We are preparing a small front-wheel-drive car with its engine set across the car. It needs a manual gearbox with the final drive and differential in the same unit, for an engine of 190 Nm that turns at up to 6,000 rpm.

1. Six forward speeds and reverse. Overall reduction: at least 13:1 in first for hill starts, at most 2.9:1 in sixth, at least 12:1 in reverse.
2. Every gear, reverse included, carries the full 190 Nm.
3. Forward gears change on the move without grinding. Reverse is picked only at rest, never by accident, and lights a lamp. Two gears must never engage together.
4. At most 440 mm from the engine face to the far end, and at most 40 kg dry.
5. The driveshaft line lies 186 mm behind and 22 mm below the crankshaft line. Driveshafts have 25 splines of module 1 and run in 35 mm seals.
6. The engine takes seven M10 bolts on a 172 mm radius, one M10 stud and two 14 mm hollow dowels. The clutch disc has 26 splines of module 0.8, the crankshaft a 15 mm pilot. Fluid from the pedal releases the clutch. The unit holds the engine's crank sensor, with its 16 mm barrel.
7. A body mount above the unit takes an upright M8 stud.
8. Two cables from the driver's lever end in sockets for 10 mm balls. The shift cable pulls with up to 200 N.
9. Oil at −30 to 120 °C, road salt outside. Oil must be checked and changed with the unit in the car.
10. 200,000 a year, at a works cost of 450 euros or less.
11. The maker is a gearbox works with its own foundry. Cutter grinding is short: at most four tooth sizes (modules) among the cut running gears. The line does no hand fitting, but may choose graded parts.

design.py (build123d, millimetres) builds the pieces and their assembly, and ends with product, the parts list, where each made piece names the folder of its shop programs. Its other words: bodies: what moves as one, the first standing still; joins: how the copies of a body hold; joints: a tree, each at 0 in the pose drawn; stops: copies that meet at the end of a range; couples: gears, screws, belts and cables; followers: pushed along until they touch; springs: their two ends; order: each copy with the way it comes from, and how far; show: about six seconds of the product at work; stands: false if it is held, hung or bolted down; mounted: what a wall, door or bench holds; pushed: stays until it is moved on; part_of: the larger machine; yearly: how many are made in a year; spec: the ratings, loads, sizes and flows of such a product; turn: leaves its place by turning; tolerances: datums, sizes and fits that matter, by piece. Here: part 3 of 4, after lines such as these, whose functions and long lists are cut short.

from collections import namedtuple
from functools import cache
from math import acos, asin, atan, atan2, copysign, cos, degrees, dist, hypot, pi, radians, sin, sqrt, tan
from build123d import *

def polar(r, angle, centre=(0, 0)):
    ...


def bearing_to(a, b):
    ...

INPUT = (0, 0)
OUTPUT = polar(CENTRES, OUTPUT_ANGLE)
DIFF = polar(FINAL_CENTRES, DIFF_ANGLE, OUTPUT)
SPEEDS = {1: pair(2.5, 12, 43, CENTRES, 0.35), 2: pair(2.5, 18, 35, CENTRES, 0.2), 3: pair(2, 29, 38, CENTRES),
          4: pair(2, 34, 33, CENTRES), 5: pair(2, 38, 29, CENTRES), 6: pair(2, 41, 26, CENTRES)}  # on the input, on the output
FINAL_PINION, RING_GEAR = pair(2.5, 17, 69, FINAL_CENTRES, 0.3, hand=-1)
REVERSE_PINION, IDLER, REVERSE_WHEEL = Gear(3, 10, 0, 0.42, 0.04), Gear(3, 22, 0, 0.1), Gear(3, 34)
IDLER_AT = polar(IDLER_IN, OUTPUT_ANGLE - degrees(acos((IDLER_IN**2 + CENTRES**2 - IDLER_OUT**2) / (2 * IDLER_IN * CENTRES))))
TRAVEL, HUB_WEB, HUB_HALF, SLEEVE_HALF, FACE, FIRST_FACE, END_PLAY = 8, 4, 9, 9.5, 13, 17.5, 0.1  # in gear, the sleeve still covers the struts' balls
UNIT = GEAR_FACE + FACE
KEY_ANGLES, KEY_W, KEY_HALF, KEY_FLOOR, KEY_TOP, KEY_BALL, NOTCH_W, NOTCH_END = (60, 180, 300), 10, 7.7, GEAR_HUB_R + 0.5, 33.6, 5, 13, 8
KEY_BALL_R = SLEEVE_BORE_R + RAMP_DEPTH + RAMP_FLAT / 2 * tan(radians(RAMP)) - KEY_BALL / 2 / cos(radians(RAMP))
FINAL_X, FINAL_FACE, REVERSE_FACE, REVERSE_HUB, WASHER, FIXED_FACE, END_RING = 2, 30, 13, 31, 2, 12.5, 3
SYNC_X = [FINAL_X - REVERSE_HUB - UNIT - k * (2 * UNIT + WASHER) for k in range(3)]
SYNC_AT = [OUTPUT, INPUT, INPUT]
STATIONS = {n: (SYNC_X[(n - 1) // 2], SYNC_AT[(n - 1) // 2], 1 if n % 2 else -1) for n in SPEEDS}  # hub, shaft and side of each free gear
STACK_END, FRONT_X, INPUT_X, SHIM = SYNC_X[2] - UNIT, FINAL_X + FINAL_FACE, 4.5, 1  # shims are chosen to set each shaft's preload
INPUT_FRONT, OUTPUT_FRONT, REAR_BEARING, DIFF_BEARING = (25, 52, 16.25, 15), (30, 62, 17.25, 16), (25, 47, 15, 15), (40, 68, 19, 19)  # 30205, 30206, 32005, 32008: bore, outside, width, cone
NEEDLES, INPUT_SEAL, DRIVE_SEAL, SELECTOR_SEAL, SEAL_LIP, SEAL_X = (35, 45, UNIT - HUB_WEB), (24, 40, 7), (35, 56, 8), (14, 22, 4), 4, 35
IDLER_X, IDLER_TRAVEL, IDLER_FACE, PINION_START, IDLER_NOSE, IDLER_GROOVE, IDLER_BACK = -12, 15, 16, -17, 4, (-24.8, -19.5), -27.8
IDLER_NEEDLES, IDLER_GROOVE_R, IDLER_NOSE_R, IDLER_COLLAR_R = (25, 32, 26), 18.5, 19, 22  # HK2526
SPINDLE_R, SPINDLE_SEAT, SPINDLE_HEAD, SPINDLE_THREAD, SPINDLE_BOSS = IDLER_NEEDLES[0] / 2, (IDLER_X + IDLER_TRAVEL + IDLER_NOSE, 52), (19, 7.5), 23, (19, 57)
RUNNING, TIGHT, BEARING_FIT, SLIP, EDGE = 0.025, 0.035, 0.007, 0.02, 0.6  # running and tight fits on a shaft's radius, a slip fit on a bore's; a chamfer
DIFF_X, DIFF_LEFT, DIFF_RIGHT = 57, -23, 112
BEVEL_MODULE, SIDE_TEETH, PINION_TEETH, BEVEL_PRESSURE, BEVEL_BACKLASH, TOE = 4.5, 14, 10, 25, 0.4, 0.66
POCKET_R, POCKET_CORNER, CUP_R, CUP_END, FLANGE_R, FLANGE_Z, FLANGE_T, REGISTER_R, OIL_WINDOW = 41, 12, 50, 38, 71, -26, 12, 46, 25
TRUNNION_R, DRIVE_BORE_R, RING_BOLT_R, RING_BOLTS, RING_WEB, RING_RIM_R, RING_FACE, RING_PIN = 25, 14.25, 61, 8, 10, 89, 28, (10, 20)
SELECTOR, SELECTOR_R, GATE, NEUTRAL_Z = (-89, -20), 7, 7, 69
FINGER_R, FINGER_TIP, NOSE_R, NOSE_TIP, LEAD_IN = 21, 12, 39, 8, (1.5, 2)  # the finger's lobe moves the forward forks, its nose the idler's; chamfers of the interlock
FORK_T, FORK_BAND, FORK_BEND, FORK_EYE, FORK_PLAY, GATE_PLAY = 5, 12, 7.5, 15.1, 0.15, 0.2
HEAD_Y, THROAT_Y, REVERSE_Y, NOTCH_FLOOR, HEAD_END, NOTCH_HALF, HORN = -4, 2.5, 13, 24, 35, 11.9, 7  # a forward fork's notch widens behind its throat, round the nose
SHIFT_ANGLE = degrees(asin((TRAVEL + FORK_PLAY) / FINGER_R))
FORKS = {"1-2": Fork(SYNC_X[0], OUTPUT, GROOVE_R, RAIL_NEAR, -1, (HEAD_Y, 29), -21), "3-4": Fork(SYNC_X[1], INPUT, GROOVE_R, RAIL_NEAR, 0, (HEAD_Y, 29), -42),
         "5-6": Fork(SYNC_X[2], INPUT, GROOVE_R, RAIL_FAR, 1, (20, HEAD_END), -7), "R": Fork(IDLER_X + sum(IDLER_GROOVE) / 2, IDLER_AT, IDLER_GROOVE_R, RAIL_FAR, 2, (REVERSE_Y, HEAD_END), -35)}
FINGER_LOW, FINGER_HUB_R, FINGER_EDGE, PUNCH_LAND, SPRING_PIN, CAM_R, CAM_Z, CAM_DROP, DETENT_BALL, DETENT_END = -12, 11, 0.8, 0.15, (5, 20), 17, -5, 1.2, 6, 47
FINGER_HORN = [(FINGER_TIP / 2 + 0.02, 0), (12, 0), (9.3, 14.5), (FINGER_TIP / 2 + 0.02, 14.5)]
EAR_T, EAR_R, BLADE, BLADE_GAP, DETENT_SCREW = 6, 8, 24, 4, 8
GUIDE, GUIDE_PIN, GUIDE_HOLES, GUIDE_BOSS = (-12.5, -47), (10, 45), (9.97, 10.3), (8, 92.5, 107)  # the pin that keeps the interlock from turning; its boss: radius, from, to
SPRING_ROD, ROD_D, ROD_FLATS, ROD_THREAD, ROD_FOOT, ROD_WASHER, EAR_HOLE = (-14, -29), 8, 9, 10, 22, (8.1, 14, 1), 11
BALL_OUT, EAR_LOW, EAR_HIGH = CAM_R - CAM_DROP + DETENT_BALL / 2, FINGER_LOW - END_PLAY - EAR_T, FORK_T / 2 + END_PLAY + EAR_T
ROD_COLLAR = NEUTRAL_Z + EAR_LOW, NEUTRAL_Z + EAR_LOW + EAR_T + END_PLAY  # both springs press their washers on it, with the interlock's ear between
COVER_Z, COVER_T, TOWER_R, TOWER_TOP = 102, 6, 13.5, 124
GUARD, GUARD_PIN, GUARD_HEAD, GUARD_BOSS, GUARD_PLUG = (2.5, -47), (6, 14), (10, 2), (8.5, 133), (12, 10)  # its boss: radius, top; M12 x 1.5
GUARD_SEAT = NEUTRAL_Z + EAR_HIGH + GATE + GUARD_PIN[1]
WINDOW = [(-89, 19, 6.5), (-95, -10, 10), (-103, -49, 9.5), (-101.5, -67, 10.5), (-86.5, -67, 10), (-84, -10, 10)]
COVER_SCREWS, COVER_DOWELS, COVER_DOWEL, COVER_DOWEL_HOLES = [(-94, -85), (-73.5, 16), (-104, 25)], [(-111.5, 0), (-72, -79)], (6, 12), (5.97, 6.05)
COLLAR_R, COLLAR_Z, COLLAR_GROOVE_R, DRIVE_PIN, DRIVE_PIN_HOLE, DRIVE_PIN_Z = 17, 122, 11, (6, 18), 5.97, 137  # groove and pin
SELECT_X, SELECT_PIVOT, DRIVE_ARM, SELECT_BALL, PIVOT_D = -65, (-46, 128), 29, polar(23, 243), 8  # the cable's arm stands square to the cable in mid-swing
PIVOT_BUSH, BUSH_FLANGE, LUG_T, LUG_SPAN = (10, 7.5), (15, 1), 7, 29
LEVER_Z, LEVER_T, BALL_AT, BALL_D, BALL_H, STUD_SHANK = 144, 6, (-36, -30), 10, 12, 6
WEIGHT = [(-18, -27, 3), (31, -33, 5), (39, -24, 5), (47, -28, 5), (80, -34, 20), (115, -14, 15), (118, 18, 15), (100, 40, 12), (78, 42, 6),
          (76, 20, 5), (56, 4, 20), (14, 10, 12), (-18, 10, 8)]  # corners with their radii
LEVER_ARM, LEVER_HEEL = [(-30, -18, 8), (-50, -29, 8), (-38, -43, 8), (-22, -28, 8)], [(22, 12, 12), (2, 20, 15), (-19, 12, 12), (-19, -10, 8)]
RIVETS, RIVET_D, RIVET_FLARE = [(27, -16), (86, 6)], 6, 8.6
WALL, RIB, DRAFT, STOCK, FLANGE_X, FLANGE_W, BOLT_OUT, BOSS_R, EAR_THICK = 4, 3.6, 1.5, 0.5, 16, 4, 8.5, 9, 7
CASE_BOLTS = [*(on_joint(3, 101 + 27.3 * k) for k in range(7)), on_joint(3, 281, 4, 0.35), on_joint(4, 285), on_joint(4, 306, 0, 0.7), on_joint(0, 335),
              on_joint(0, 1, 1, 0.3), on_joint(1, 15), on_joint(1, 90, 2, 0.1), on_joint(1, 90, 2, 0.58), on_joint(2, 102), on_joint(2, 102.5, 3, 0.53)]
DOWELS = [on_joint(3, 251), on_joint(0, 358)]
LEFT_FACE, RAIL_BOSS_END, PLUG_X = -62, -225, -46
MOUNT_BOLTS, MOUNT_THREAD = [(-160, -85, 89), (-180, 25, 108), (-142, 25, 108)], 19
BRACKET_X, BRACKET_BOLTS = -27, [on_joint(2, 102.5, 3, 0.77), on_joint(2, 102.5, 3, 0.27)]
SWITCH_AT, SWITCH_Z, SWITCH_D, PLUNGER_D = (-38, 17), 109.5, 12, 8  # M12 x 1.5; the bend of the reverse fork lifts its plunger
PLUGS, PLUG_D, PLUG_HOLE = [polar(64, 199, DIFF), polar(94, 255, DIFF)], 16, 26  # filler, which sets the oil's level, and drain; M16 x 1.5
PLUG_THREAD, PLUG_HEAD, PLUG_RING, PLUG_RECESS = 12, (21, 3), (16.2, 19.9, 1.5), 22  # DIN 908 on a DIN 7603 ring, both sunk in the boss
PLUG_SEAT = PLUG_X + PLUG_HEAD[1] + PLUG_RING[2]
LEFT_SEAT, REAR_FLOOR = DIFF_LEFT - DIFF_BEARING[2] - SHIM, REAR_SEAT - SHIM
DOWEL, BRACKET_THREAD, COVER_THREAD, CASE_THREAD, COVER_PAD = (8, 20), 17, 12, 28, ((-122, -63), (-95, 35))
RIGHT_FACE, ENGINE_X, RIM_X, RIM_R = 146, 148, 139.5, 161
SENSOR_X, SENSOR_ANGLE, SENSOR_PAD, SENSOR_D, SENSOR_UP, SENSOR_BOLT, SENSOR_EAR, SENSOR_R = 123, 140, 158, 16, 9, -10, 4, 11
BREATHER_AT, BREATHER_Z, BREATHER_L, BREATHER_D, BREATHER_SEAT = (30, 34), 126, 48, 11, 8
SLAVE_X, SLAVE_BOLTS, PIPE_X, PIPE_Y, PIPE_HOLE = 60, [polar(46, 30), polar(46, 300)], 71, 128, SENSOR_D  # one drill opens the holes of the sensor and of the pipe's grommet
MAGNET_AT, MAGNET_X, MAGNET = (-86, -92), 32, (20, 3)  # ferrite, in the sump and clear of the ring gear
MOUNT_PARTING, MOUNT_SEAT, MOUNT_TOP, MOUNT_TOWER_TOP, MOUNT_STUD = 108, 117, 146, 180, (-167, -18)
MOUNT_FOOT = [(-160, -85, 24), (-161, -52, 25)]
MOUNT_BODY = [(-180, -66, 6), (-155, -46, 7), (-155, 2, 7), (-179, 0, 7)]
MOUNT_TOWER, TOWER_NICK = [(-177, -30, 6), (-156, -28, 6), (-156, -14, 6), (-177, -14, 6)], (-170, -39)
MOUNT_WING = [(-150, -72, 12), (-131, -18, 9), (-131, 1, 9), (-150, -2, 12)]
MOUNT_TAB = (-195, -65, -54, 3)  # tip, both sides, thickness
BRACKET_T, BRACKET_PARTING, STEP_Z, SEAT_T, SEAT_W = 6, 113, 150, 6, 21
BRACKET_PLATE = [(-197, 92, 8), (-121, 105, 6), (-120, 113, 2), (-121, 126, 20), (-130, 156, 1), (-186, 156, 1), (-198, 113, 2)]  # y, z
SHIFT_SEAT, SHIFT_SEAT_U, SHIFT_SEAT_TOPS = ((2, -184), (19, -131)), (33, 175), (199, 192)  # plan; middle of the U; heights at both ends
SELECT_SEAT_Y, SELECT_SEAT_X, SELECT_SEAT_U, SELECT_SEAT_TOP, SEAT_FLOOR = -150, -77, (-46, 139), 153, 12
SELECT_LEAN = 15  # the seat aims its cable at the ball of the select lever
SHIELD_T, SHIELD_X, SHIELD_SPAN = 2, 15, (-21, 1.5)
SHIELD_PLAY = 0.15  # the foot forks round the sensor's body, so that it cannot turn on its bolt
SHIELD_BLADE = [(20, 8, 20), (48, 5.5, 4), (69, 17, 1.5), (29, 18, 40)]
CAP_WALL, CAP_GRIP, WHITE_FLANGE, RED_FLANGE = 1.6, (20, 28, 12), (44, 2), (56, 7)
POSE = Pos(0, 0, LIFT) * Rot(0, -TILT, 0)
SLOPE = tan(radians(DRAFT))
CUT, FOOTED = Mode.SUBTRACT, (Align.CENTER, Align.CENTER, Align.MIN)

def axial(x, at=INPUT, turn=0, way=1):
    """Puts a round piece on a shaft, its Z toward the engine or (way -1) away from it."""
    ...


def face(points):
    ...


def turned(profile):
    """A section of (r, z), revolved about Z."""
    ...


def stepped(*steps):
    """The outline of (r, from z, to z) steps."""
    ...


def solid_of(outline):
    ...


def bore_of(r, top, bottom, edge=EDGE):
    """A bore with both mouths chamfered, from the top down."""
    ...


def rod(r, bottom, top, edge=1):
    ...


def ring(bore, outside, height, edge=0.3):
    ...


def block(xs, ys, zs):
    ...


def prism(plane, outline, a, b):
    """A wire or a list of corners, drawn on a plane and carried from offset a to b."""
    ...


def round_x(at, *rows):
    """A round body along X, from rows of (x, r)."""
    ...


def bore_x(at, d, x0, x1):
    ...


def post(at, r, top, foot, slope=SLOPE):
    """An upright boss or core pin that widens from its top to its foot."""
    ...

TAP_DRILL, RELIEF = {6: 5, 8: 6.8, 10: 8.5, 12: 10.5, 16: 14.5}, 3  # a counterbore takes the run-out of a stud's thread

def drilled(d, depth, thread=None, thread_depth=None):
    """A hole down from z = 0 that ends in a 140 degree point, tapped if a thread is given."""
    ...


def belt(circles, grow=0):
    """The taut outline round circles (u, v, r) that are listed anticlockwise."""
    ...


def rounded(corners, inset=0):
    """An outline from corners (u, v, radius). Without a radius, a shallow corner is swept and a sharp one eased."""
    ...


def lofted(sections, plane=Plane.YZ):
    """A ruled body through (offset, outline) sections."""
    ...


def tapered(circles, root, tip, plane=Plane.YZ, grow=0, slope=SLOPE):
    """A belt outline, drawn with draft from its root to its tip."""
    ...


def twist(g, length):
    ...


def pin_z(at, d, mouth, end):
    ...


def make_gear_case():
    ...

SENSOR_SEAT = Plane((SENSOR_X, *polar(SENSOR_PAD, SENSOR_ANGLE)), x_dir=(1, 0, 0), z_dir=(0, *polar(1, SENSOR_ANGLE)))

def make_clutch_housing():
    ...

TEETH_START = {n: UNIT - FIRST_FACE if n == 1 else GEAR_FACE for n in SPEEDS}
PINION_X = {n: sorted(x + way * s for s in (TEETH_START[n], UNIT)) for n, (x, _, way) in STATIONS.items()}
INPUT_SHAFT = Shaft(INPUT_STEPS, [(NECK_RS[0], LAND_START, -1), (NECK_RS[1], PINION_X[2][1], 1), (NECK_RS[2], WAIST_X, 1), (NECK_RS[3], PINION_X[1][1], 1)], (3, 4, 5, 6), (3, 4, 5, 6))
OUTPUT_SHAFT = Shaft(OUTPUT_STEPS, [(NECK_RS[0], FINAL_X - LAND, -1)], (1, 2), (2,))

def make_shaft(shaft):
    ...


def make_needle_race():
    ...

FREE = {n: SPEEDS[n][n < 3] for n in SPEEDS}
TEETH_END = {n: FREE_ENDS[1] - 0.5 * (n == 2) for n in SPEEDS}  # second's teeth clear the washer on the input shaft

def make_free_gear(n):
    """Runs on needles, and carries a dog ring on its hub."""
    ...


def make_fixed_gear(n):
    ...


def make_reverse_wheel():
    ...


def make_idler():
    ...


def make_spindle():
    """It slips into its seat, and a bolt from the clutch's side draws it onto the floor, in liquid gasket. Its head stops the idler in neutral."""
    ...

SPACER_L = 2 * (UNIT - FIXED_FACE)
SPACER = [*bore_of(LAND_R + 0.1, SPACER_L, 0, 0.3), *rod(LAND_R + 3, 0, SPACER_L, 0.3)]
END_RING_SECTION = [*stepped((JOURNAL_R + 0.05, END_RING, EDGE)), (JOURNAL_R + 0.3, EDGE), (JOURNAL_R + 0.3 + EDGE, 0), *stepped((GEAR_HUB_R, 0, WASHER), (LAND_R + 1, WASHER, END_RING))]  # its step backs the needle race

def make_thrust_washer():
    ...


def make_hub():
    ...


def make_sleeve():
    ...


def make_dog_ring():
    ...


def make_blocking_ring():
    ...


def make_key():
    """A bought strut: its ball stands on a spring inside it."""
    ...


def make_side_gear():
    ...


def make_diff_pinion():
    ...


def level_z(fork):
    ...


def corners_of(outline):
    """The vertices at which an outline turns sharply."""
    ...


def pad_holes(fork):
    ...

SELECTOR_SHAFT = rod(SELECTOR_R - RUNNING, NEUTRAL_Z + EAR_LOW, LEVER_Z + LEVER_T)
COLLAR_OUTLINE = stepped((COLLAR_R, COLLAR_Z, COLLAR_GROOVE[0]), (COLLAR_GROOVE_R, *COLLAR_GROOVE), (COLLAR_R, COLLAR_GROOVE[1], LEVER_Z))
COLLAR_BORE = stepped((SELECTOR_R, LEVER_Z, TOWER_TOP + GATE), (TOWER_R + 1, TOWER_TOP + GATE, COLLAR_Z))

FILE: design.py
GUIDE_AT, ROD_AT, GUARD_AT = ((SELECTOR[0] + x, SELECTOR[1] + y) for x, y in (GUIDE, SPRING_ROD, GUARD))
TUBE_END, GUIDE_DEPTH = NEUTRAL_Z + EAR_HIGH + 2 * GATE, GUIDE_BOSS[2] - GUIDE_BOSS[1]
DRIVE_PIN_AT = polar(DRIVE_ARM, degrees(asin((DRIVE_PIN_Z - SELECT_PIVOT[1]) / DRIVE_ARM)))
LUG_X = SELECT_X - END_PLAY - BUSH_FLANGE[1] - LUG_SPAN, SELECT_X - END_PLAY - BUSH_FLANGE[1]  # the outer faces of the two lugs
CLIP_GROOVE, ROD_GROOVE = ((at - 0.95, at) for at in (LUG_X[0] - BUSH_FLANGE[1] - END_PLAY, ROD_FOOT - ROD_WASHER[2] + 0.05))  # DIN 6799, size 7
PIVOT_PIN = [*rod(PIVOT_D / 2 - RUNNING, CLIP_GROOVE[0] - 2.5, 0, 0.5)[:2], (PIVOT_D / 2 - RUNNING, CLIP_GROOVE[0]), *stepped((3.5, *CLIP_GROOVE), (PIVOT_D / 2 - RUNNING, CLIP_GROOVE[1], SELECT_X + LEVER_T)),
             (6.5, SELECT_X + LEVER_T), *rod(6.5, 0, SELECT_X + LEVER_T + 2.5, 0.5)[2:]]


def make_spring_rod():
    """M6 at its top.."""
    foot, top = ROD_GROOVE[0] - 2.5, COVER_Z + ROD_THREAD
    with BuildPart() as piece:
        add(solid_of([*rod(ROD_D / 2 - RUNNING, foot, 0, 0.5)[:2], (ROD_D / 2 - RUNNING, ROD_GROOVE[0]), *stepped((3.5, *ROD_GROOVE), (ROD_D / 2 - RUNNING, ROD_GROOVE[1], COVER_Z)),
                      (3, COVER_Z), *rod(3, 0, top, EDGE)[2:]]))
        with BuildSketch(Plane.XY.offset(ROD_COLLAR[0])):
            RegularPolygon(ROD_FLATS / 2, 6, major_radius=False)
        extrude(amount=ROD_COLLAR[1] - ROD_COLLAR[0])
    return piece.part


def make_selector_shaft():
    with BuildPart() as shaft:
        add(solid_of(SELECTOR_SHAFT))
        with Locations((0, 0, NEUTRAL_Z + CAM_Z), Pos(0, 0, DRIVE_PIN_Z) * Rot(0, 0, 90)):
            Cylinder(SPRING_PIN[0] / 2, 3 * SELECTOR_R, rotation=(0, 90, 0), mode=CUT)
    return shaft.part


def make_collar():
    with BuildPart() as collar:
        add(turned(COLLAR_BORE + COLLAR_OUTLINE))
        with Locations((0, 0, DRIVE_PIN_Z)):
            Cylinder(SPRING_PIN[0] / 2, 2 * COLLAR_R, rotation=(90, 0, 0), mode=CUT)
    return collar.part


def finger_blank():
    """The hub, with its detent cam and the horns that stop it on the interlock, and the blade with its chamfered lobe and nose.."""
    with BuildPart() as finger:
        with BuildSketch(Plane.XY.offset(FINGER_LOW)):
            Circle(CAM_R)
            add(face([(0, 10), polar(2 * CAM_R, 240), polar(2 * CAM_R, 300)]), mode=Mode.INTERSECT)
            Circle(FINGER_HUB_R)
            add([Rot(0, 0, -way * SHIFT_ANGLE) * face([(way * u, v) for u, v in FINGER_HORN][::way]) for way in (1, -1)])
            with Locations(*(polar(BALL_OUT + 0.1, 270 + k * SHIFT_ANGLE) for k in (-1, 0, 1))):
                Circle(DETENT_BALL / 2 + 0.1, mode=CUT)
        extrude(amount=FORK_T / 2 - FINGER_LOW)
        with BuildSketch():
            add([Face(belt([(0, 0, 7), (0, FINGER_R - 5, 3.6)])), Face(belt([(0, FINGER_R, 3.8), (0, NOSE_R - 3, 2.2)]))])
        extrude(amount=FORK_T / 2, both=True)
        for r, d in ((FINGER_R, FINGER_TIP), (NOSE_R, NOSE_TIP)):
            add([post((0, r), d / 2, FORK_T / 2 - FINGER_EDGE, FINGER_EDGE - FORK_T / 2, 0), Pos(0, r) * solid_of(rod(d / 2 - PUNCH_LAND, -FORK_T / 2, FORK_T / 2, FINGER_EDGE))])
    return finger.part


def make_finger():
    with BuildPart() as finger:
        add(finger_blank())
        Hole(SELECTOR_R)
        add(bore_x((0, CAM_Z), SPRING_PIN[0], -CAM_R, CAM_R), mode=CUT)
    return finger.part


BLADE_FRONT, BLADE_STEP, BLADE_TIP = FINGER_HUB_R + 1, THROAT_Y - SELECTOR[1], NOTCH_FLOOR - 1 - SELECTOR[1]


def blade(width, way, outline):
    """A plate of the interlock (y, z), above the finger or (way -1) below it, with lead-ins along the edge next to it."""
    (across, up), half = LEAD_IN, width / 2
    section = [(side * u, way * v) for side in (1, -1) for u, v in ((half - across, BLADE_GAP), (half, BLADE_GAP + up), (half, BLADE))[::side]]
    return prism(Plane.YZ, outline, -half, half) & prism(Plane.XZ, section, 0, -BLADE_TIP)


def interlock_casting():
    """A C round the finger, whose blades fill the notches of the forks that are not chosen.."""
    half, back, front, middle = FINGER_TIP / 2, -CAM_R - 0.6, BLADE_FRONT, 2 * GATE + FORK_T / 2 + 0.5
    high, low = EAR_HIGH - EAR_T, EAR_LOW + EAR_T
    with BuildPart() as casting:
        add([prism(Plane.XY, belt([(0, 0, FINGER_HUB_R), (0, back - 1, half)]), high, EAR_HIGH), block((-half, half), (GUIDE[1], back), (high, EAR_HIGH)), block((-2.5, 2.5), (-DETENT_END + 2, back), (0, high)),
             prism(Plane.XY, belt([(*GUIDE, 9), (0, GUIDE[1] - 3, half), (0, GUIDE[1] + 6, half)]), high, EAR_HIGH),
             prism(Plane.XY, belt([(0, 0, FINGER_HUB_R), (*SPRING_ROD, EAR_R), (0, SPRING_ROD[1] - 2, half)]), EAR_LOW, low), block((-2.5, 2.5), (SPRING_ROD[1] - 7, back), (low, CAM_Z)),
             block((-half, half), (0, front + 2), (BLADE_GAP + LEAD_IN[1], EAR_HIGH)), block((-half, half), (0, front + 2), (EAR_LOW, low)),
             blade(FINGER_TIP, 1, [(front, 0), (BLADE_STEP, 0), (BLADE_STEP, middle), (front + 2, middle), (front, EAR_HIGH)]),
             blade(NOSE_TIP, 1, [(BLADE_STEP - 1, 0), (BLADE_TIP, 0), (BLADE_TIP, BLADE), (BLADE_TIP - 11, BLADE), (BLADE_TIP - 13, middle), (BLADE_STEP - 1, middle)]),
             blade(FINGER_TIP, -1, [(front, 0), (front, EAR_LOW), (front + 4, -BLADE), (BLADE_STEP, -BLADE), (BLADE_STEP, 0)]),
             block((-half, half), (back - 7, back), (EAR_LOW, EAR_HIGH)), prism(Plane.XZ, Wire.make_circle(6.4, Plane((0, CAM_Z))), -back, DETENT_END)])
    return casting.part


def make_interlock():
    with BuildPart() as interlock:
        add(interlock_casting())
        Hole(SELECTOR_R)
        for at, d in ((GUIDE, GUIDE_HOLES[1]), (SPRING_ROD, EAR_HOLE)):
            with Locations(at):
                Hole(d / 2)
        add(Plane.XZ * Pos(0, CAM_Z) * solid_of(stepped((DETENT_BALL / 2 + 0.05, CAM_R, DETENT_END - DETENT_SCREW - 4), (TAP_DRILL[8] / 2, DETENT_END - DETENT_SCREW - 4, DETENT_END - DETENT_SCREW - 2),
                                                        (4, DETENT_END - DETENT_SCREW - 2, DETENT_END))), mode=CUT)
    return interlock.part


@cache
def cover_form():
    """As cast: the body, and what the lower and the upper die leave hollow. Mostly."""
    top, pocket, (y, z) = COVER_Z + COVER_T, [(SELECTOR[0], v, 5.5) for v in (12.5, 20)], SELECT_PIVOT
    rim = [(*COVER_SCREWS[2], 7.5), (*COVER_DOWELS[0], 6), (*ROD_AT, 16.5), (*GUIDE_AT, 17.5), (*COVER_SCREWS[0], 7.5), (*COVER_DOWELS[1], 6.3), (*COVER_SCREWS[1], 7.8), (*WINDOW[0][:2], 14)]
    lug = lambda x: lofted([(at, rounded([(x + lean, y - w, 1), (x + LUG_T - lean, y - w, 1), (x + LUG_T - lean, y + w, 1), (x + lean, y + w, 1)]))
                            for at, lean, w in ((top - 1, -0.2, 8), (z + 4, 0.2, 7.4), (z + 7.5, 0.3, 3.5))], Plane.XY)
    with BuildPart() as cover:
        add(tapered(rim, COVER_Z - STOCK, top, Plane.XY))
        add([post(SELECTOR, TOWER_R, TOWER_TOP + STOCK, top - 1), post(SELECTOR, 10, TUBE_END, COVER_Z), post(ROD_AT, 5.5, top + 12, top - 1), tapered(pocket, top - 1, top + 4, Plane.XY, grow=3),
             post(GUIDE_AT, GUIDE_BOSS[0], GUIDE_BOSS[1], COVER_Z), post(GUIDE_AT, GUIDE_BOSS[0], GUIDE_BOSS[2] + 6, top - 1),
             post(GUARD_AT, GUARD_BOSS[0], GUIDE_BOSS[1], COVER_Z), post(GUARD_AT, *GUARD_BOSS, top - 1), lug(LUG_X[0]), lug(LUG_X[1] - LUG_T)])
    lower = [tapered(pocket, COVER_Z - 1, top + 1, Plane.XY, slope=2 * SLOPE), pin_z(SELECTOR, 13.4, TUBE_END - 1, top + 4), pin_z(ROD_AT, 4.7, COVER_Z - 1, top + 7),
             pin_z(GUIDE_AT, 9.4, GUIDE_BOSS[1] - 1, GUIDE_BOSS[2] + 1)]
    seal, floor = SELECTOR_SEAL[1] / 2, TOWER_TOP - SELECTOR_SEAL[2] + STOCK
    upper = [Pos(*SELECTOR) * solid_of([(seal + 0.9, TOWER_TOP + 1), (seal - 0.3, TOWER_TOP - 1.5), (seal - 0.4, floor), (6.5, floor), (6.3, top + 3)]), pin_z(GUARD_AT, 10, GUARD_BOSS[1] + 1, GUARD_SEAT + 1)]
    return cover.part, lower, upper


def make_cover():
    outer, lower, upper = cover_form()
    top, (plug, length) = COVER_Z + COVER_T, GUARD_PLUG
    with BuildPart() as cover:
        add(outer)
        add([*lower, *upper, block(*COVER_PAD, (COVER_Z - 1, COVER_Z)) - prism(Plane.XY, belt(WINDOW), COVER_Z - 2, COVER_Z + 1), post(SELECTOR, 15, TOWER_TOP + 1, TOWER_TOP, 0)], mode=CUT)
        add([post(SELECTOR, SELECTOR_R, TOWER_TOP, TUBE_END, 0), post(SELECTOR, SELECTOR_SEAL[1] / 2, TOWER_TOP, TOWER_TOP - SELECTOR_SEAL[2], 0),
             Pos(*ROD_AT, COVER_Z) * Rot(180, 0, 0) * drilled(TAP_DRILL[6], ROD_THREAD + 4, 6, ROD_THREAD + 2), Pos(*ROD_AT) * solid_of(stepped((7, COVER_Z - 1, COVER_Z), (3.2, COVER_Z, COVER_Z + RELIEF))),
             Pos(*GUIDE_AT, GUIDE_BOSS[1]) * Rot(180, 0, 0) * drilled(9.7, GUIDE_DEPTH + 1, GUIDE_HOLES[0], GUIDE_DEPTH), bore_x(SELECT_PIVOT, PIVOT_BUSH[0], LUG_X[0] - 1, LUG_X[1] + 1),
             Pos(*GUARD_AT) * solid_of(stepped((GUARD_PIN[0] / 2 + 0.05, GUIDE_BOSS[1], GUARD_SEAT), (TAP_DRILL[plug] / 2, GUARD_SEAT, GUARD_BOSS[1] - length - 3), (plug / 2, GUARD_BOSS[1] - length - 3, GUARD_BOSS[1]))),
             *(post(at, d / 2, top, COVER_Z, 0) for d, places in ((6.6, COVER_SCREWS), (COVER_DOWEL_HOLES[1], COVER_DOWELS)) for at in places)], mode=CUT)
    return cover.part


def make_shift_lever():
    with BuildPart() as lever:
        with BuildSketch():
            add(Face(rounded([*LEVER_ARM, *WEIGHT[1:-2], *LEVER_HEEL])))
            Circle(SELECTOR_R + 0.15, mode=CUT)
            with Locations(BALL_AT):
                Circle(STUD_SHANK / 2 + 0.05, mode=CUT)
        extrude(amount=LEVER_T)
        with Locations(*(Pos(at) * Rot(180, 0, 0) for at in RIVETS)):
            CounterSinkHole(RIVET_D / 2 + 0.05, RIVET_FLARE / 2, counter_sink_angle=90)
    return lever.part


def make_weight():
    with BuildPart() as weight:
        extrude(Face(rounded(WEIGHT)), LEVER_T, dir=(0, 0, 1))
        with Locations(*((*at, LEVER_T) for at in RIVETS)):
            CounterSinkHole(RIVET_D / 2 + 0.05, RIVET_FLARE / 2, counter_sink_angle=90)
    return weight.part


def make_select_lever():
    """A bell crank about its origin.."""
    with BuildPart() as lever:
        with BuildSketch() as plan:
            add([Face(belt([(0, 0, 8.5), (*DRIVE_PIN_AT, 6.5)])), Face(belt([(0, 0, 8.5), (*SELECT_BALL, 6.5)]))])
            fillet(corners_of(plan.face()), LEVER_T)
        extrude(amount=LEVER_T)
        for at, d in (((0, 0), PIVOT_D + 0.05), (DRIVE_PIN_AT, DRIVE_PIN_HOLE), (SELECT_BALL, STUD_SHANK + 0.1)):
            with Locations(at):
                Hole(d / 2)
    return lever.part

# ---- Brackets, sensor tab, breather and caps
@cache
def mount_form():
    """As cast: the body, and the pockets that the lower die leaves in it."""
    (*near, foot), (tip, y0, y1, thick), left = MOUNT_BOLTS[0], MOUNT_TAB, MOUNT_BODY[0][0] - MOUNT_BODY[0][2]
    slope = lambda drop: prism(Plane.YZ, [(-90, MOUNT_SEAT - 6 - drop), (-18, 133 - drop), (20, 133 - drop), (20, 150), (-90, 150)], -170, -110)
    recess = lambda r, low: Pos(*near) * solid_of([(r, low), (r + 2, MOUNT_SEAT + 3), (r + 5, MOUNT_TOP + 1)])
    with BuildPart() as wing:
        add(tapered(MOUNT_WING, MOUNT_PARTING, MOUNT_TOP, Plane.XY))
        add(slope(0), mode=CUT)
    with BuildPart() as body:
        add([wing.part, tapered(MOUNT_BODY, MOUNT_PARTING, MOUNT_TOP, Plane.XY), tapered(MOUNT_TOWER, MOUNT_TOP - 1, MOUNT_TOWER_TOP, Plane.XY),
             tapered(MOUNT_FOOT, MOUNT_PARTING, MOUNT_SEAT, Plane.XY), post(near, MOUNT_FOOT[0][2] - 0.6, foot, MOUNT_PARTING + 1),
             tapered([(-177, -4, 8), (-140, -4, 8), (*MOUNT_BOLTS[2][:2], 12), (*MOUNT_BOLTS[1][:2], 12)], MOUNT_PARTING, MOUNT_SEAT - 1, Plane.XY),
             prism(Plane.XZ, [(left - 0.2, MOUNT_PARTING), (left + 3, MOUNT_PARTING), (left + 3, MOUNT_TOP), (tip, MOUNT_TOP), (tip, MOUNT_TOP - thick), (left - 1, MOUNT_TOP - thick)], -y1, -y0)])
        add([recess(17, MOUNT_SEAT), post(TOWER_NICK, 3, MOUNT_TOWER_TOP - 7, MOUNT_TOWER_TOP + 1, 0.75)], mode=CUT)
    with BuildPart() as pockets:
        add(tapered(MOUNT_WING, foot - 1, MOUNT_TOP, Plane.XY, grow=-3.4))
        add(slope(WALL), mode=CUT)
        add([tapered([(MOUNT_BODY[0][0], -61.5, 6), *MOUNT_BODY[1:]], foot - 1, MOUNT_TOP - WALL, Plane.XY, grow=-3.4), tapered(MOUNT_TOWER, MOUNT_TOP - WALL - 1, MOUNT_TOWER_TOP - 5, Plane.XY, grow=-3.6)])
        add([Pos(*near) * solid_of([(24, foot - 2), (24.8, MOUNT_SEAT - WALL), (26.5, MOUNT_TOP)]), post(MOUNT_STUD, 8.5, MOUNT_TOWER_TOP - 24, MOUNT_TOWER_TOP)], mode=CUT)
        add(post(near, 19.5, MOUNT_SEAT - 5, foot - 1))
        add(post(near, 9.5, foot - 2, MOUNT_SEAT), mode=CUT)
    return body.part, [pockets.part, pin_z(near, 10.6, foot - 1, MOUNT_SEAT + 1)], [pin_z(MOUNT_STUD, 8.1, MOUNT_TOWER_TOP + 1, MOUNT_TOWER_TOP - 19)]


def make_mount_bracket():
    outer, lower, upper = mount_form()
    with BuildPart() as bracket:
        add(outer)
        add([*lower, *upper], mode=CUT)
        add([*(post((x, y), 5.5, MOUNT_SEAT, z, 0) for x, y, z in MOUNT_BOLTS), Pos(*MOUNT_STUD, MOUNT_TOWER_TOP) * drilled(TAP_DRILL[10], 20, 10, 17),
             post(MOUNT_STUD, 5.25, MOUNT_TOWER_TOP, MOUNT_TOWER_TOP - RELIEF, 0)], mode=CUT)
    return bracket.part


def cable_seat(plane, outline, u, foot):
    """An upright plate with the open U that a cable's sheath clips into."""
    with BuildPart() as seat:
        add(prism(plane, rounded(outline), -SEAT_T, SEAT_T))
        add(prism(plane * Plane.ZY.location, [(-SEAT_T / 2, foot), (SEAT_T / 2, foot), (SEAT_T / 2 - 1.1, foot + 55), (1.1 - SEAT_T / 2, foot + 55)], -100, 100), mode=Mode.INTERSECT)
        add(prism(plane, belt([(*u, SEAT_W / 2), (u[0], u[1] + 40, SEAT_W / 2 + 3)]), -SEAT_T, SEAT_T), mode=CUT)
    return seat.part


SELECT_SEAT = Pos(0, SELECT_SEAT_Y, SELECT_SEAT_U[1]) * Rot(-SELECT_LEAN, 0, 0) * Pos(0, 0, -SELECT_SEAT_U[1]) * Plane.XZ.location


def seat_shadow(x0, x1):
    """The room under the leaning seat, which the lower die forms."""
    foot, top = ((SELECT_SEAT * Pos(0, BRACKET_PARTING - 3 + up, thin - SEAT_T / 2)).position for up, thin in ((0, 0), (46, 46 / 50)))
    return prism(Plane.YZ, [(foot.Y, foot.Z), (top.Y, foot.Z), (top.Y, top.Z)], x0, x1)


@cache
def cable_bracket_casting():
    back, (a, b), (high, low), floor = BRACKET_X - BRACKET_T, SHIFT_SEAT, SHIFT_SEAT_TOPS, BRACKET_PARTING
    span, left, middle = dist(a, b), SELECT_SEAT_X + 0.6, lambda z: SELECT_SEAT_Y + (z - SELECT_SEAT_U[1]) * tan(radians(SELECT_LEAN))
    with BuildPart() as bracket:
        add(prism(Plane.YZ, rounded(BRACKET_PLATE), back - 2, BRACKET_X + 3))
        add(prism(Plane.XZ, [(back - 0.3, 90), (BRACKET_X + 0.3, 90), (BRACKET_X + 1.5, STEP_Z), (BRACKET_X + 1.4, 157), (back + 0.2, 157), (back - 0.8, floor)], 100, 200), mode=Mode.INTERSECT)
        add([tapered([(back + 3, a[1] + 1.5, 2), (*a, 3), (*b, 3), (back + 3, b[1] - 1.5, 2)], STEP_Z, STEP_Z + BRACKET_T, Plane.XY),
             cable_seat(Plane((*a, 0), x_dir=(b[0] - a[0], b[1] - a[1], 0), z_dir=(b[1] - a[1], a[0] - b[0], 0)), [(0, STEP_Z + 1, 1), (span, STEP_Z + 1, 1), (span - 2, low, 2), (2, high, 2)], SHIFT_SEAT_U, STEP_Z),
             cable_seat(Plane(SELECT_SEAT), [(SELECT_SEAT_X, floor - 3, 0.5), (back + 3, floor - 3, 0.5), (back + 3, SELECT_SEAT_TOP - 6, 1), (SELECT_SEAT_U[0] - 6, SELECT_SEAT_TOP, 2),
                                             (SELECT_SEAT_X + 0.5, SELECT_SEAT_TOP, 1.5)], SELECT_SEAT_U, floor - 3) & block((-99, 0), (-199, 0), (floor, 199)),
             seat_shadow(back - 3, back + 1) & prism(Plane.XZ, [(back - 0.9, floor), (back + 2, floor), (back + 2, 157), (back - 1.8, 157)], 100, 200),
             lofted([(z, rounded([(left + lean, middle(z) - out, 1.5), (left + WALL + 1 - lean, middle(z) - out, 1.5), (left + WALL + 1 - lean, middle(z), 1), (left + lean, middle(z), 1)]))
                     for z, lean, out in ((floor, 0, SEAT_FLOOR), (SELECT_SEAT_TOP - 2.5, 0.8, 5))], Plane.XY),
             tapered([(x, middle(floor) - out, 2) for x, out in ((left + 3, SEAT_FLOOR - 2), (back + 2, SEAT_FLOOR - 2), (back + 2, 1), (left + 3, 1))], floor, floor + 5, Plane.XY)])
    return bracket.part


def make_cable_bracket():
    with BuildPart() as bracket:
        add(cable_bracket_casting())
        add([axial(0, at) * solid_of(stepped((9, BRACKET_X - BRACKET_T - 2, BRACKET_X - BRACKET_T), (4.5, BRACKET_X - BRACKET_T, BRACKET_X), (9, BRACKET_X, BRACKET_X + 2))) for at in BRACKET_BOLTS], mode=CUT)
    return bracket.part


SHIELD_BEND = SHIELD_X - 2 * SHIELD_T, SENSOR_EAR + 2 * SHIELD_T  # the bend's axis (x, z)


def shield_faces():
    """The foot (x, y) and the upright blade (y, z), on both sides of the bend."""
    (near, far), (x, z) = SHIELD_SPAN, SHIELD_BEND
    with BuildSketch() as foot:
        add(Face(rounded([(-13, near, 10), (x + 3, near, 1), (x + 3, far, 1), (-13, far, 2)])))
        split(bisect_by=Plane.YZ.offset(x), keep=Keep.BOTTOM)
        with Locations((0, SENSOR_BOLT)):
            Circle(3.3, mode=CUT)
        with Locations((0, SENSOR_UP)):
            Circle(SENSOR_R + SHIELD_PLAY, mode=CUT)
    with BuildSketch() as blade:
        add(Face(rounded([(near, z - 3, 1), (far, z - 3, 1), (far, z + 2, 1), (SHIELD_BLADE[0][0], z + 2, 20), *SHIELD_BLADE[1:], (near, z + 7, 2)])))
        add(face([(near - 1, z), (near - 1, z - 4), (far + 1, z - 4), (far + 1, z)]), mode=CUT)
    return foot.face(), blade.face()


def make_sensor_shield():
    (foot, blade), (x, z) = shield_faces(), SHIELD_BEND
    with BuildPart() as shield:
        extrude(Pos(0, 0, SENSOR_EAR) * foot, SHIELD_T, dir=(0, 0, 1))
        extrude(Plane.YZ.offset(SHIELD_X) * blade, SHIELD_T, dir=(-1, 0, 0))
        with BuildSketch(Plane.XY.offset(z)), Locations((SHIELD_X - SHIELD_T / 2, sum(SHIELD_SPAN) / 2)):
            Rectangle(SHIELD_T, SHIELD_SPAN[1] - SHIELD_SPAN[0])
        revolve(axis=Axis((x, 0, z), (0, 1, 0)), revolution_arc=90)
    return shield.part


BREATHER_TIP, BREATHER_CAP, BREATHER_BORE, BREATHER_IN = BREATHER_D / 2, (19, 13), 5, 10  # the bore and the length in the housing
BREATHER = [*stepped((BREATHER_BORE / 2, BREATHER_L, -BREATHER_IN)), *rod(BREATHER_SEAT / 2 + TIGHT, -BREATHER_IN, 0, EDGE)[:2], (BREATHER_SEAT / 2 + TIGHT, 0), (BREATHER_TIP, 0),
            *rod(BREATHER_TIP, 0, BREATHER_L, EDGE)[2:]]  # knurled at both ends, for the housing and for the cap


def make_breather_cap():
    """Its four ribs grip the tube and hold the roof off it, so that air passes between them."""
    r, height = BREATHER_CAP[0] / 2, BREATHER_CAP[1]
    with BuildPart() as cap:
        add(turned([(0, height), (0, height - CAP_WALL), (r - CAP_WALL - 0.25, height - CAP_WALL), (r - CAP_WALL, 0), (r, 0), (r - 0.25, height - 0.8), (r - 1, height)]))
        with PolarLocations(0, 4, 45):
            add(lofted([(z, Wire.make_polygon([(inner, -w), (r - 1, -w), (r - 1, w), (inner, w)])) for z, inner, w in
                        ((4, BREATHER_TIP + 0.4, 0.5), (5.5, BREATHER_TIP - 0.04, 0.53), (height - 4, BREATHER_TIP - 0.04, 0.58))], Plane.XY))
            add(block((BREATHER_TIP - 2.5, r - 1), (-0.6, 0.6), (height - 4, height - 1)))
        with PolarLocations(r - 0.6, 8):
            add(post((0, 0), 1, height - 1, 0))
    return cap.part


def plug_outline(depth):
    """The outside of a shipping cap's plug, which the seal's lip grips."""
    return [(DRIVE_SEAL[0] / 2 - 0.6, -depth), (DRIVE_SEAL[0] / 2 + 0.05, 2 - depth), (DRIVE_SEAL[0] / 2 + 0.25, 0)]


def make_white_cap():
    (d, thick), (across, along, high), inside = WHITE_FLANGE, CAP_GRIP, DRIVE_SEAL[0] / 2 - CAP_WALL
    with BuildPart() as cap:
        add(turned([(0, thick), (0, 0), (inside - 0.3, 0), (inside, -11), *plug_outline(11), (d / 2, 0), (d / 2 - 0.1, thick)]))
        with BuildSketch(Plane.XY.offset(thick)):
            Rectangle(CAP_WALL + 0.2, along)
            with GridLocations(0, along, 1, 2):
                Rectangle(across, CAP_WALL + 0.2)
        extrude(amount=high, taper=1)
    return cap.part


def make_red_cap():
    (d, high), inside = RED_FLANGE, DRIVE_SEAL[0] / 2 - CAP_WALL
    with BuildPart() as cap:
        add(turned([(0, CAP_WALL - 11), (0, -11), *plug_outline(11), (d / 2, 0), (d / 2 - 0.2, high - 0.5), (d / 2 - 0.7, high), (d / 2 - CAP_WALL, high),
                    (d / 2 - CAP_WALL - 0.2, CAP_WALL), (inside + 0.2, CAP_WALL), (inside - 0.4, CAP_WALL - 11)]))
    return cap.part


STUD_COLLAR, STUD_THREADS, STUD_TOP = (17, 5), (14, 17), 29


def make_mount_stud():
    with BuildPart() as stud:
        add(solid_of([(4, -STUD_THREADS[0]), (5, 1 - STUD_THREADS[0]), (5, STUD_COLLAR[1] + 2), (4, STUD_COLLAR[1] + 4), (4, STUD_TOP - 4), (0.8, STUD_TOP)]))  # M10 below, M8 above
        with BuildSketch():
            RegularPolygon(STUD_COLLAR[0] / 2, 6, major_radius=False)
        extrude(amount=STUD_COLLAR[1])
    return stud.part


# ---- Bought parts
FLANGE_HEADS = {6: (13.5, 8, 6.8), 8: (17, 10, 8.5), 10: (20.8, 13, 9.7)}  # ISO 4162: flange, across flats, height


def make_flange_bolt(d, length, point=0):
    flange, flats, height = FLANGE_HEADS[d]
    tip = [(1, -length - point), (d / 2, -length)] if point else rod(d / 2, -length, 0, 0.8)[:2]
    with BuildPart() as bolt:
        with BuildSketch():
            RegularPolygon(flats / 2, 6, major_radius=False)
        extrude(amount=height)
        add(solid_of([(flats, 0), (flats * 0.6, height - 0.8), (flats * 0.47, height)]), mode=Mode.INTERSECT)
        add(solid_of([*tip, (d / 2, 0), (flange / 2, 0), (flange / 2, d / 7), (flats / 2 - 0.2, d / 3)]))
    return bolt.part


def make_socket_screw(outline, flats):
    """A round screw from its outline, with a hexagon socket in its top."""
    with BuildPart() as screw:
        add(solid_of(outline))
        with BuildSketch(Plane.XY.offset(outline[-1][1])):
            RegularPolygon(flats / 2, 6, major_radius=False)
        extrude(amount=-0.66 * flats, mode=CUT)
    return screw.part


def make_cap_screw(length):
    return make_socket_screw([*rod(3, -length, 0, EDGE)[:2], (3, 0), (5, 0), *rod(5, 0, 6, 0.5)[2:]], 5)


def make_oil_plug():
    d, height = PLUG_HEAD
    return make_socket_screw([*rod(PLUG_D / 2, -PLUG_THREAD, 0, 0.8)[:2], (PLUG_D / 2, 0), (d / 2, 0), *rod(d / 2, 0, height, 0.5)[2:]], 8)


def taper_bearing(bore, outside, width, cone):
    """The cone with its rollers, its back on z = 0, and the cup."""
    big, small = (bore + 3.6 * outside) / 9.6, (bore + 2.2 * outside) / 6.9
    return (turned([*bore_of(bore / 2, cone, 0), (bore / 2 + 5, 0), (big - 0.05, 1.5), (big - 0.05, 3.25), (small - 0.05, width - 1.5), *stepped((bore / 2 + 3.5, width - 1.5, cone))]),
            turned([(small, width), (small, width - 1.5), (big, 3.25), *rod(outside / 2, 3.25, width, EDGE)]))


def make_pivot_bush():
    (outside, length), (flange, thick) = PIVOT_BUSH, BUSH_FLANGE
    return turned(stepped((PIVOT_D / 2, thick, thick - length), (outside / 2, thick - length, 0), (flange / 2, 0, thick)))


def make_drive_seal():
    bore, outside, width = DRIVE_SEAL
    return turned([(bore / 2, width + SEAL_LIP), (bore / 2, 0), *rod(outside / 2, 0, width, 0.5), (bore / 2 + 2, width), (bore / 2 + 3, width + SEAL_LIP)])


def make_spring(spring):
    return turned(stepped((spring.outer / 2 - spring.wire, spring.fitted, 0), (spring.outer / 2, 0, spring.fitted)))


def make_ball_stud():
    with BuildPart() as stud:
        add(solid_of([*stepped((STUD_SHANK / 2, -LEVER_T, 0), (5.5, 0, 2)), (3.2, 4.5), (3, BALL_H)]))
        with Locations((0, 0, BALL_H)):
            Sphere(BALL_D / 2)
    return stud.part


def make_e_clip():
    with BuildPart() as clip:
        Cylinder(7, 0.9, align=FOOTED)
        Hole(3.5)
        with Locations((0, -5)):
            Box(6, 10, 2, mode=CUT)
    return clip.part


def make_rivet():
    """Semi-tubular, flared into the upper weight."""
    top, r = 3 * LEVER_T, RIVET_D / 2
    return turned([(0, 0), (RIVET_FLARE / 2, 0), *stepped((r, RIVET_FLARE / 2 - r, top - RIVET_FLARE / 2 + r)), (RIVET_FLARE / 2, top), (r, top), (r - 1, top - 1.5), (r - 1, top - 4), (0, top - 5)])


def make_sensor():
    connector = Plane((-2, SENSOR_UP + 2, 15), x_dir=(0.86, 0.5, 0), z_dir=(-0.45, 0.774, 0.45))
    with BuildPart() as sensor:
        add([prism(Plane.XY, belt([(0, SENSOR_UP, SENSOR_R), (0, SENSOR_BOLT, 8)]), 0, SENSOR_EAR), Pos(0, SENSOR_UP) * solid_of([*stepped((SENSOR_D / 2 - 0.05, -20, 0), (SENSOR_R, 0, 11)), (9.5, 12.5)])])
        with BuildSketch(Plane.XY.offset(12)), Locations((-3, SENSOR_UP)):
            RectangleRounded(17, 14, 4)
        extrude(amount=8)
        for start, length, size, mode in ((0, 12, (11, 8), Mode.ADD), (12, 15, (17, 13), Mode.ADD), (16, 11, (14, 10), CUT)):
            with BuildSketch(connector.offset(start)):
                RectangleRounded(*size, 2)
            extrude(amount=length, mode=mode)
        with Locations(connector), Locations((0, -7, 21)):
            Box(3, 2.4, 5)
        with Locations((0, SENSOR_BOLT)):
            Hole(3.3, 2 * SENSOR_EAR)
    return sensor.part


def make_switch():
    with BuildPart() as switch:
        add(solid_of([*stepped((SWITCH_D / 2, -11, 0), (7.5, 0, 12), (6, 12, 19)), (5, 20)]))
        with BuildSketch():
            RegularPolygon(8.5, 6, major_radius=False)
        extrude(amount=5)
        add(post((0, 0), PLUNGER_D / 2 + 0.03, 0, -11, 0), mode=CUT)
        for start, length, size, mode in ((0, 22, (11, 9), Mode.ADD), (10, 12, (9, 7), CUT)):  # the socket looks away from the shift lever
            with BuildSketch(Plane((0, start, 14), x_dir=(1, 0, 0), z_dir=(0, 1, 0))):
                RectangleRounded(*size, 2)
            extrude(amount=length, mode=mode)
    return switch.part


PLUNGER_Z = level_z(FORKS["R"]) - FORK_T / 2 - FORK_BEND + sqrt((FORK_BEND + FORK_T + PLUNGER_D / 2)**2 - (SWITCH_AT[0] - FORKS["R"].x + FORK_T / 2 + FORK_BEND)**2)


def make_plunger():
    with BuildPart() as plunger:
        Sphere(PLUNGER_D / 2)
        Cylinder(PLUNGER_D / 2, SWITCH_Z - PLUNGER_Z - 2.5, align=FOOTED)
    return plunger.part


RELEASE, RELEASE_TRAVEL = (18, 16), 8  # the release bearing: its place on the slave cylinder, and its width
PIPE_D, PIPE_SOCKET = 8, (40, 52)
FEED_PIPE = stepped((PIPE_D / 2, PIPE_SOCKET[0], PIPE_Y - 8), (PIPE_HOLE / 2 - 0.05, PIPE_Y - 8, PIPE_Y + 8), (9, PIPE_Y + 8, PIPE_Y + 28))  # pipe, grommet and coupling


def make_slave_cylinder():
    end = sum(RELEASE) + RELEASE_TRAVEL
    with BuildPart() as cylinder:
        add([solid_of(stepped((29, 0, RELEASE[0]), (15.5, RELEASE[0], end), (17, end, end + 2))), *(prism(Plane.XY, belt([(0, 0, 24), (*at, 7)]), 0, 6) for at in SLAVE_BOLTS),
             round_x((0, PIPE_X - SLAVE_X), (25, 7), (PIPE_SOCKET[1], 7))])
        add(bore_x((0, PIPE_X - SLAVE_X), PIPE_D, *PIPE_SOCKET), mode=CUT)
        Hole(13)
        with Locations(*SLAVE_BOLTS):
            Hole(3.3)
    return cylinder.part


# ---- Where everything stands
def meshed(gear, turn, at, other, other_at, offset=0):
    """The turn that puts another gear in mesh; offset: from the middle of this one's face to the other's."""
    line = bearing_to(at, other_at)
    return line + (0.5 - (turn + 180 + twist(gear, offset) - line) * gear.teeth / 360 % 1) * 360 / other.teeth


def on(x, at=INPUT, turn=0, way=1):
    return POSE * axial(x, at, turn, way)


def put(x=0, y=0, z=0):
    return POSE * Pos(x, y, z)


IDLER_TURN = meshed(REVERSE_PINION, 0, INPUT, IDLER, IDLER_AT)
TURN = {INPUT: 0, OUTPUT: meshed(IDLER, IDLER_TURN, IDLER_AT, REVERSE_WHEEL, OUTPUT)}
FIXED_X = {n: x + way * (UNIT - FIXED_FACE / 2) for n, (x, _, way) in STATIONS.items()}

CARRIER = on(DIFF_X, DIFF, meshed(FINAL_PINION, TURN[OUTPUT], OUTPUT, RING_GEAR, DIFF, DIFF_X + FLANGE_Z - RING_FACE / 2 - FINAL_X - FINAL_FACE / 2))
SIDES, PINIONS = [CARRIER, CARRIER * Rot(180, 0, 0)], [CARRIER * Rot(0, 90 * way, 0) * Rot(0, 0, 180 / PINION_TEETH) for way in (1, -1)]
HUBS = [on(x, at, TURN[at]) for x, at in zip(SYNC_X, SYNC_AT)]
CONES = [on(x, at, TURN[at], way) for x, at, way in STATIONS.values()]
KEYS = [hub * Rot(0, 0, angle) for hub in HUBS for angle in KEY_ANGLES]
DIFF_BEARINGS = [on(DIFF_LEFT, DIFF, way=-1), on(DIFF_RIGHT, DIFF)]
SELECT_LEVER, SENSOR = on(SELECT_X, SELECT_PIVOT), POSE * SENSOR_SEAT.location
PADS = [put(f.x, *f.axis) * Rot(0, 0, turn) * Pos(0, f.groove + GATE_PLAY, 0) for f in FORKS.values() if pad_holes(f) for turn in (0, 180)]
DETENT = put(*SELECTOR, NEUTRAL_Z + CAM_Z) * Rot(90, 0, 0)


def free_gear_place(n):
    (x, at, way), other = STATIONS[n], INPUT if n < 3 else OUTPUT
    mate_x = sum(PINION_X[n]) / 2 if n < 3 else FIXED_X[n]
    return on(x, at, meshed(SPEEDS[n][n > 2], TURN[other], other, FREE[n], at, x + way * (TEETH_START[n] + TEETH_END[n]) / 2 - mate_x), way)


def fixed_gear_place(n):
    return on(FIXED_X[n] - FIXED_FACE / 2, OUTPUT, TURN[OUTPUT])


if __name__ == "__main__":
    hub, sleeve, dog_ring, blocking_ring, key, key_ball = make_hub(), make_sleeve(), make_dog_ring(), make_blocking_ring(), make_key(), Sphere(KEY_BALL / 2)
    side_gear, diff_pinion, weight, case_bolt, ring_bolt = make_side_gear(), make_diff_pinion(), make_weight(), make_flange_bolt(8, 40, 3), make_flange_bolt(10, 20)
    input_front, front, rear, diff = (taper_bearing(*sizes) for sizes in (INPUT_FRONT, OUTPUT_FRONT, REAR_BEARING, DIFF_BEARING))
    assembly = Compound(children=[
        POSE * make_clutch_housing(),  # Clutch housing-1
        POSE * make_gear_case(),  # Gear case-1
        *[on(-DOWEL[1] / 2, at) * solid_of(rod(DOWEL[0] / 2, 0, DOWEL[1], 0.8)) for at in DOWELS],  # Dowel
        *[on(-FLANGE_X, at, way=-1) * case_bolt for at in CASE_BOLTS],  # Case bolt
        on(MAGNET_X, MAGNET_AT) * solid_of(rod(MAGNET[0] / 2, 0, MAGNET[1], 0.2)),  # Magnet-1
        *[on(PLUG_SEAT, at, way=-1) * ring(*PLUG_RING, 0.1) for at in PLUGS],  # Sealing ring
        *[on(PLUG_SEAT - PLUG_RING[2], at, way=-1) * make_oil_plug() for at in PLUGS],  # Oil plug
        on(SEAL_X + 1) * ring(*INPUT_SEAL),  # Input seal-1
        *[place * make_drive_seal() for place in (on(LEFT_FACE + DRIVE_SEAL[2], DIFF, way=-1), on(RIGHT_FACE - SEAL_LIP - DRIVE_SEAL[2], DIFF))],  # Drive seal
        on(LEFT_FACE - SEAL_LIP, DIFF, way=-1) * make_white_cap(),  # White cap-1
        on(RIGHT_FACE, DIFF) * make_red_cap(),  # Red cap-1
        on(0) * make_shaft(INPUT_SHAFT),  # Input shaft-1
        on(0, OUTPUT, TURN[OUTPUT]) * make_shaft(OUTPUT_SHAFT),  # Output shaft-1
        free_gear_place(1) * make_free_gear(1),  # First wheel-1
        free_gear_place(2) * make_free_gear(2),  # Second wheel-1
        free_gear_place(3) * make_free_gear(3),  # Third pinion-1
        free_gear_place(4) * make_free_gear(4),  # Fourth pinion-1
        free_gear_place(5) * make_free_gear(5),  # Fifth pinion-1
        free_gear_place(6) * make_free_gear(6),  # Sixth pinion-1
        fixed_gear_place(3) * make_fixed_gear(3),  # Third wheel-1
        fixed_gear_place(4) * make_fixed_gear(4),  # Fourth wheel-1
        fixed_gear_place(5) * make_fixed_gear(5),  # Fifth wheel-1
        fixed_gear_place(6) * make_fixed_gear(6),  # Sixth wheel-1
        on(0, OUTPUT, TURN[OUTPUT]) * make_reverse_wheel(),  # Reverse wheel-1
        on(IDLER_X, IDLER_AT, IDLER_TURN) * make_idler(),  # Idler-1
        on(IDLER_X + IDLER_NOSE - EDGE, IDLER_AT, way=-1) * ring(IDLER_NEEDLES[0] + 0.06, *IDLER_NEEDLES[1:]),  # Idler needles-1
        on(0, IDLER_AT) * make_spindle(),  # Idler spindle-1
        on(SPINDLE_BOSS[1], IDLER_AT) * make_flange_bolt(10, 25),  # Spindle bolt-1
        *[place * hub for place in HUBS],  # Synchro hub
        *[place * sleeve for place in HUBS],  # Sleeve
        *[place * dog_ring for place in CONES],  # Dog ring
        *[place * blocking_ring for place in CONES],  # Blocking ring
        *[place * key for place in KEYS],  # Strut
        *[place * Pos(KEY_BALL_R, 0, 0) * key_ball for place in KEYS],  # Strut ball
        *[place * Pos(0, 0, HUB_WEB) * make_needle_race() for place in CONES],  # Needle race
        *[place * Pos(0, 0, HUB_WEB + 0.25) * ring(40.06, NEEDLES[1], NEEDLES[2] - 0.5) for place in CONES],  # Needle cage
        *[on(SYNC_X[k] + UNIT, at) * make_thrust_washer() for at in (INPUT, OUTPUT) for k in (1, 2)],  # Thrust washer
        *[on(x - SPACER_L / 2, OUTPUT) * turned(SPACER) for x in SYNC_X[1:]],  # Spacer
        *[on(STACK_END, at, way=-1) * turned(END_RING_SECTION) for at in (INPUT, OUTPUT)],  # End ring
        on(INPUT_X) * input_front[0],  # Input cone-1
        on(INPUT_X) * input_front[1],  # Input cup-1
        on(FRONT_X, OUTPUT) * front[0],  # Front cone-1
        on(FRONT_X, OUTPUT) * front[1],  # Front cup-1
        *[on(STACK_END - END_RING, at, way=-1) * rear[0] for at in (INPUT, OUTPUT)],  # Rear cone
        *[on(STACK_END - END_RING, at, way=-1) * rear[1] for at in (INPUT, OUTPUT)],  # Rear cup
        on(REAR_FLOOR) * ring(40.4, 46.8, SHIM, 0.1),  # Input shim-1
        on(REAR_FLOOR, OUTPUT) * ring(40.4, 46.8, SHIM, 0.1),  # Output shim-1
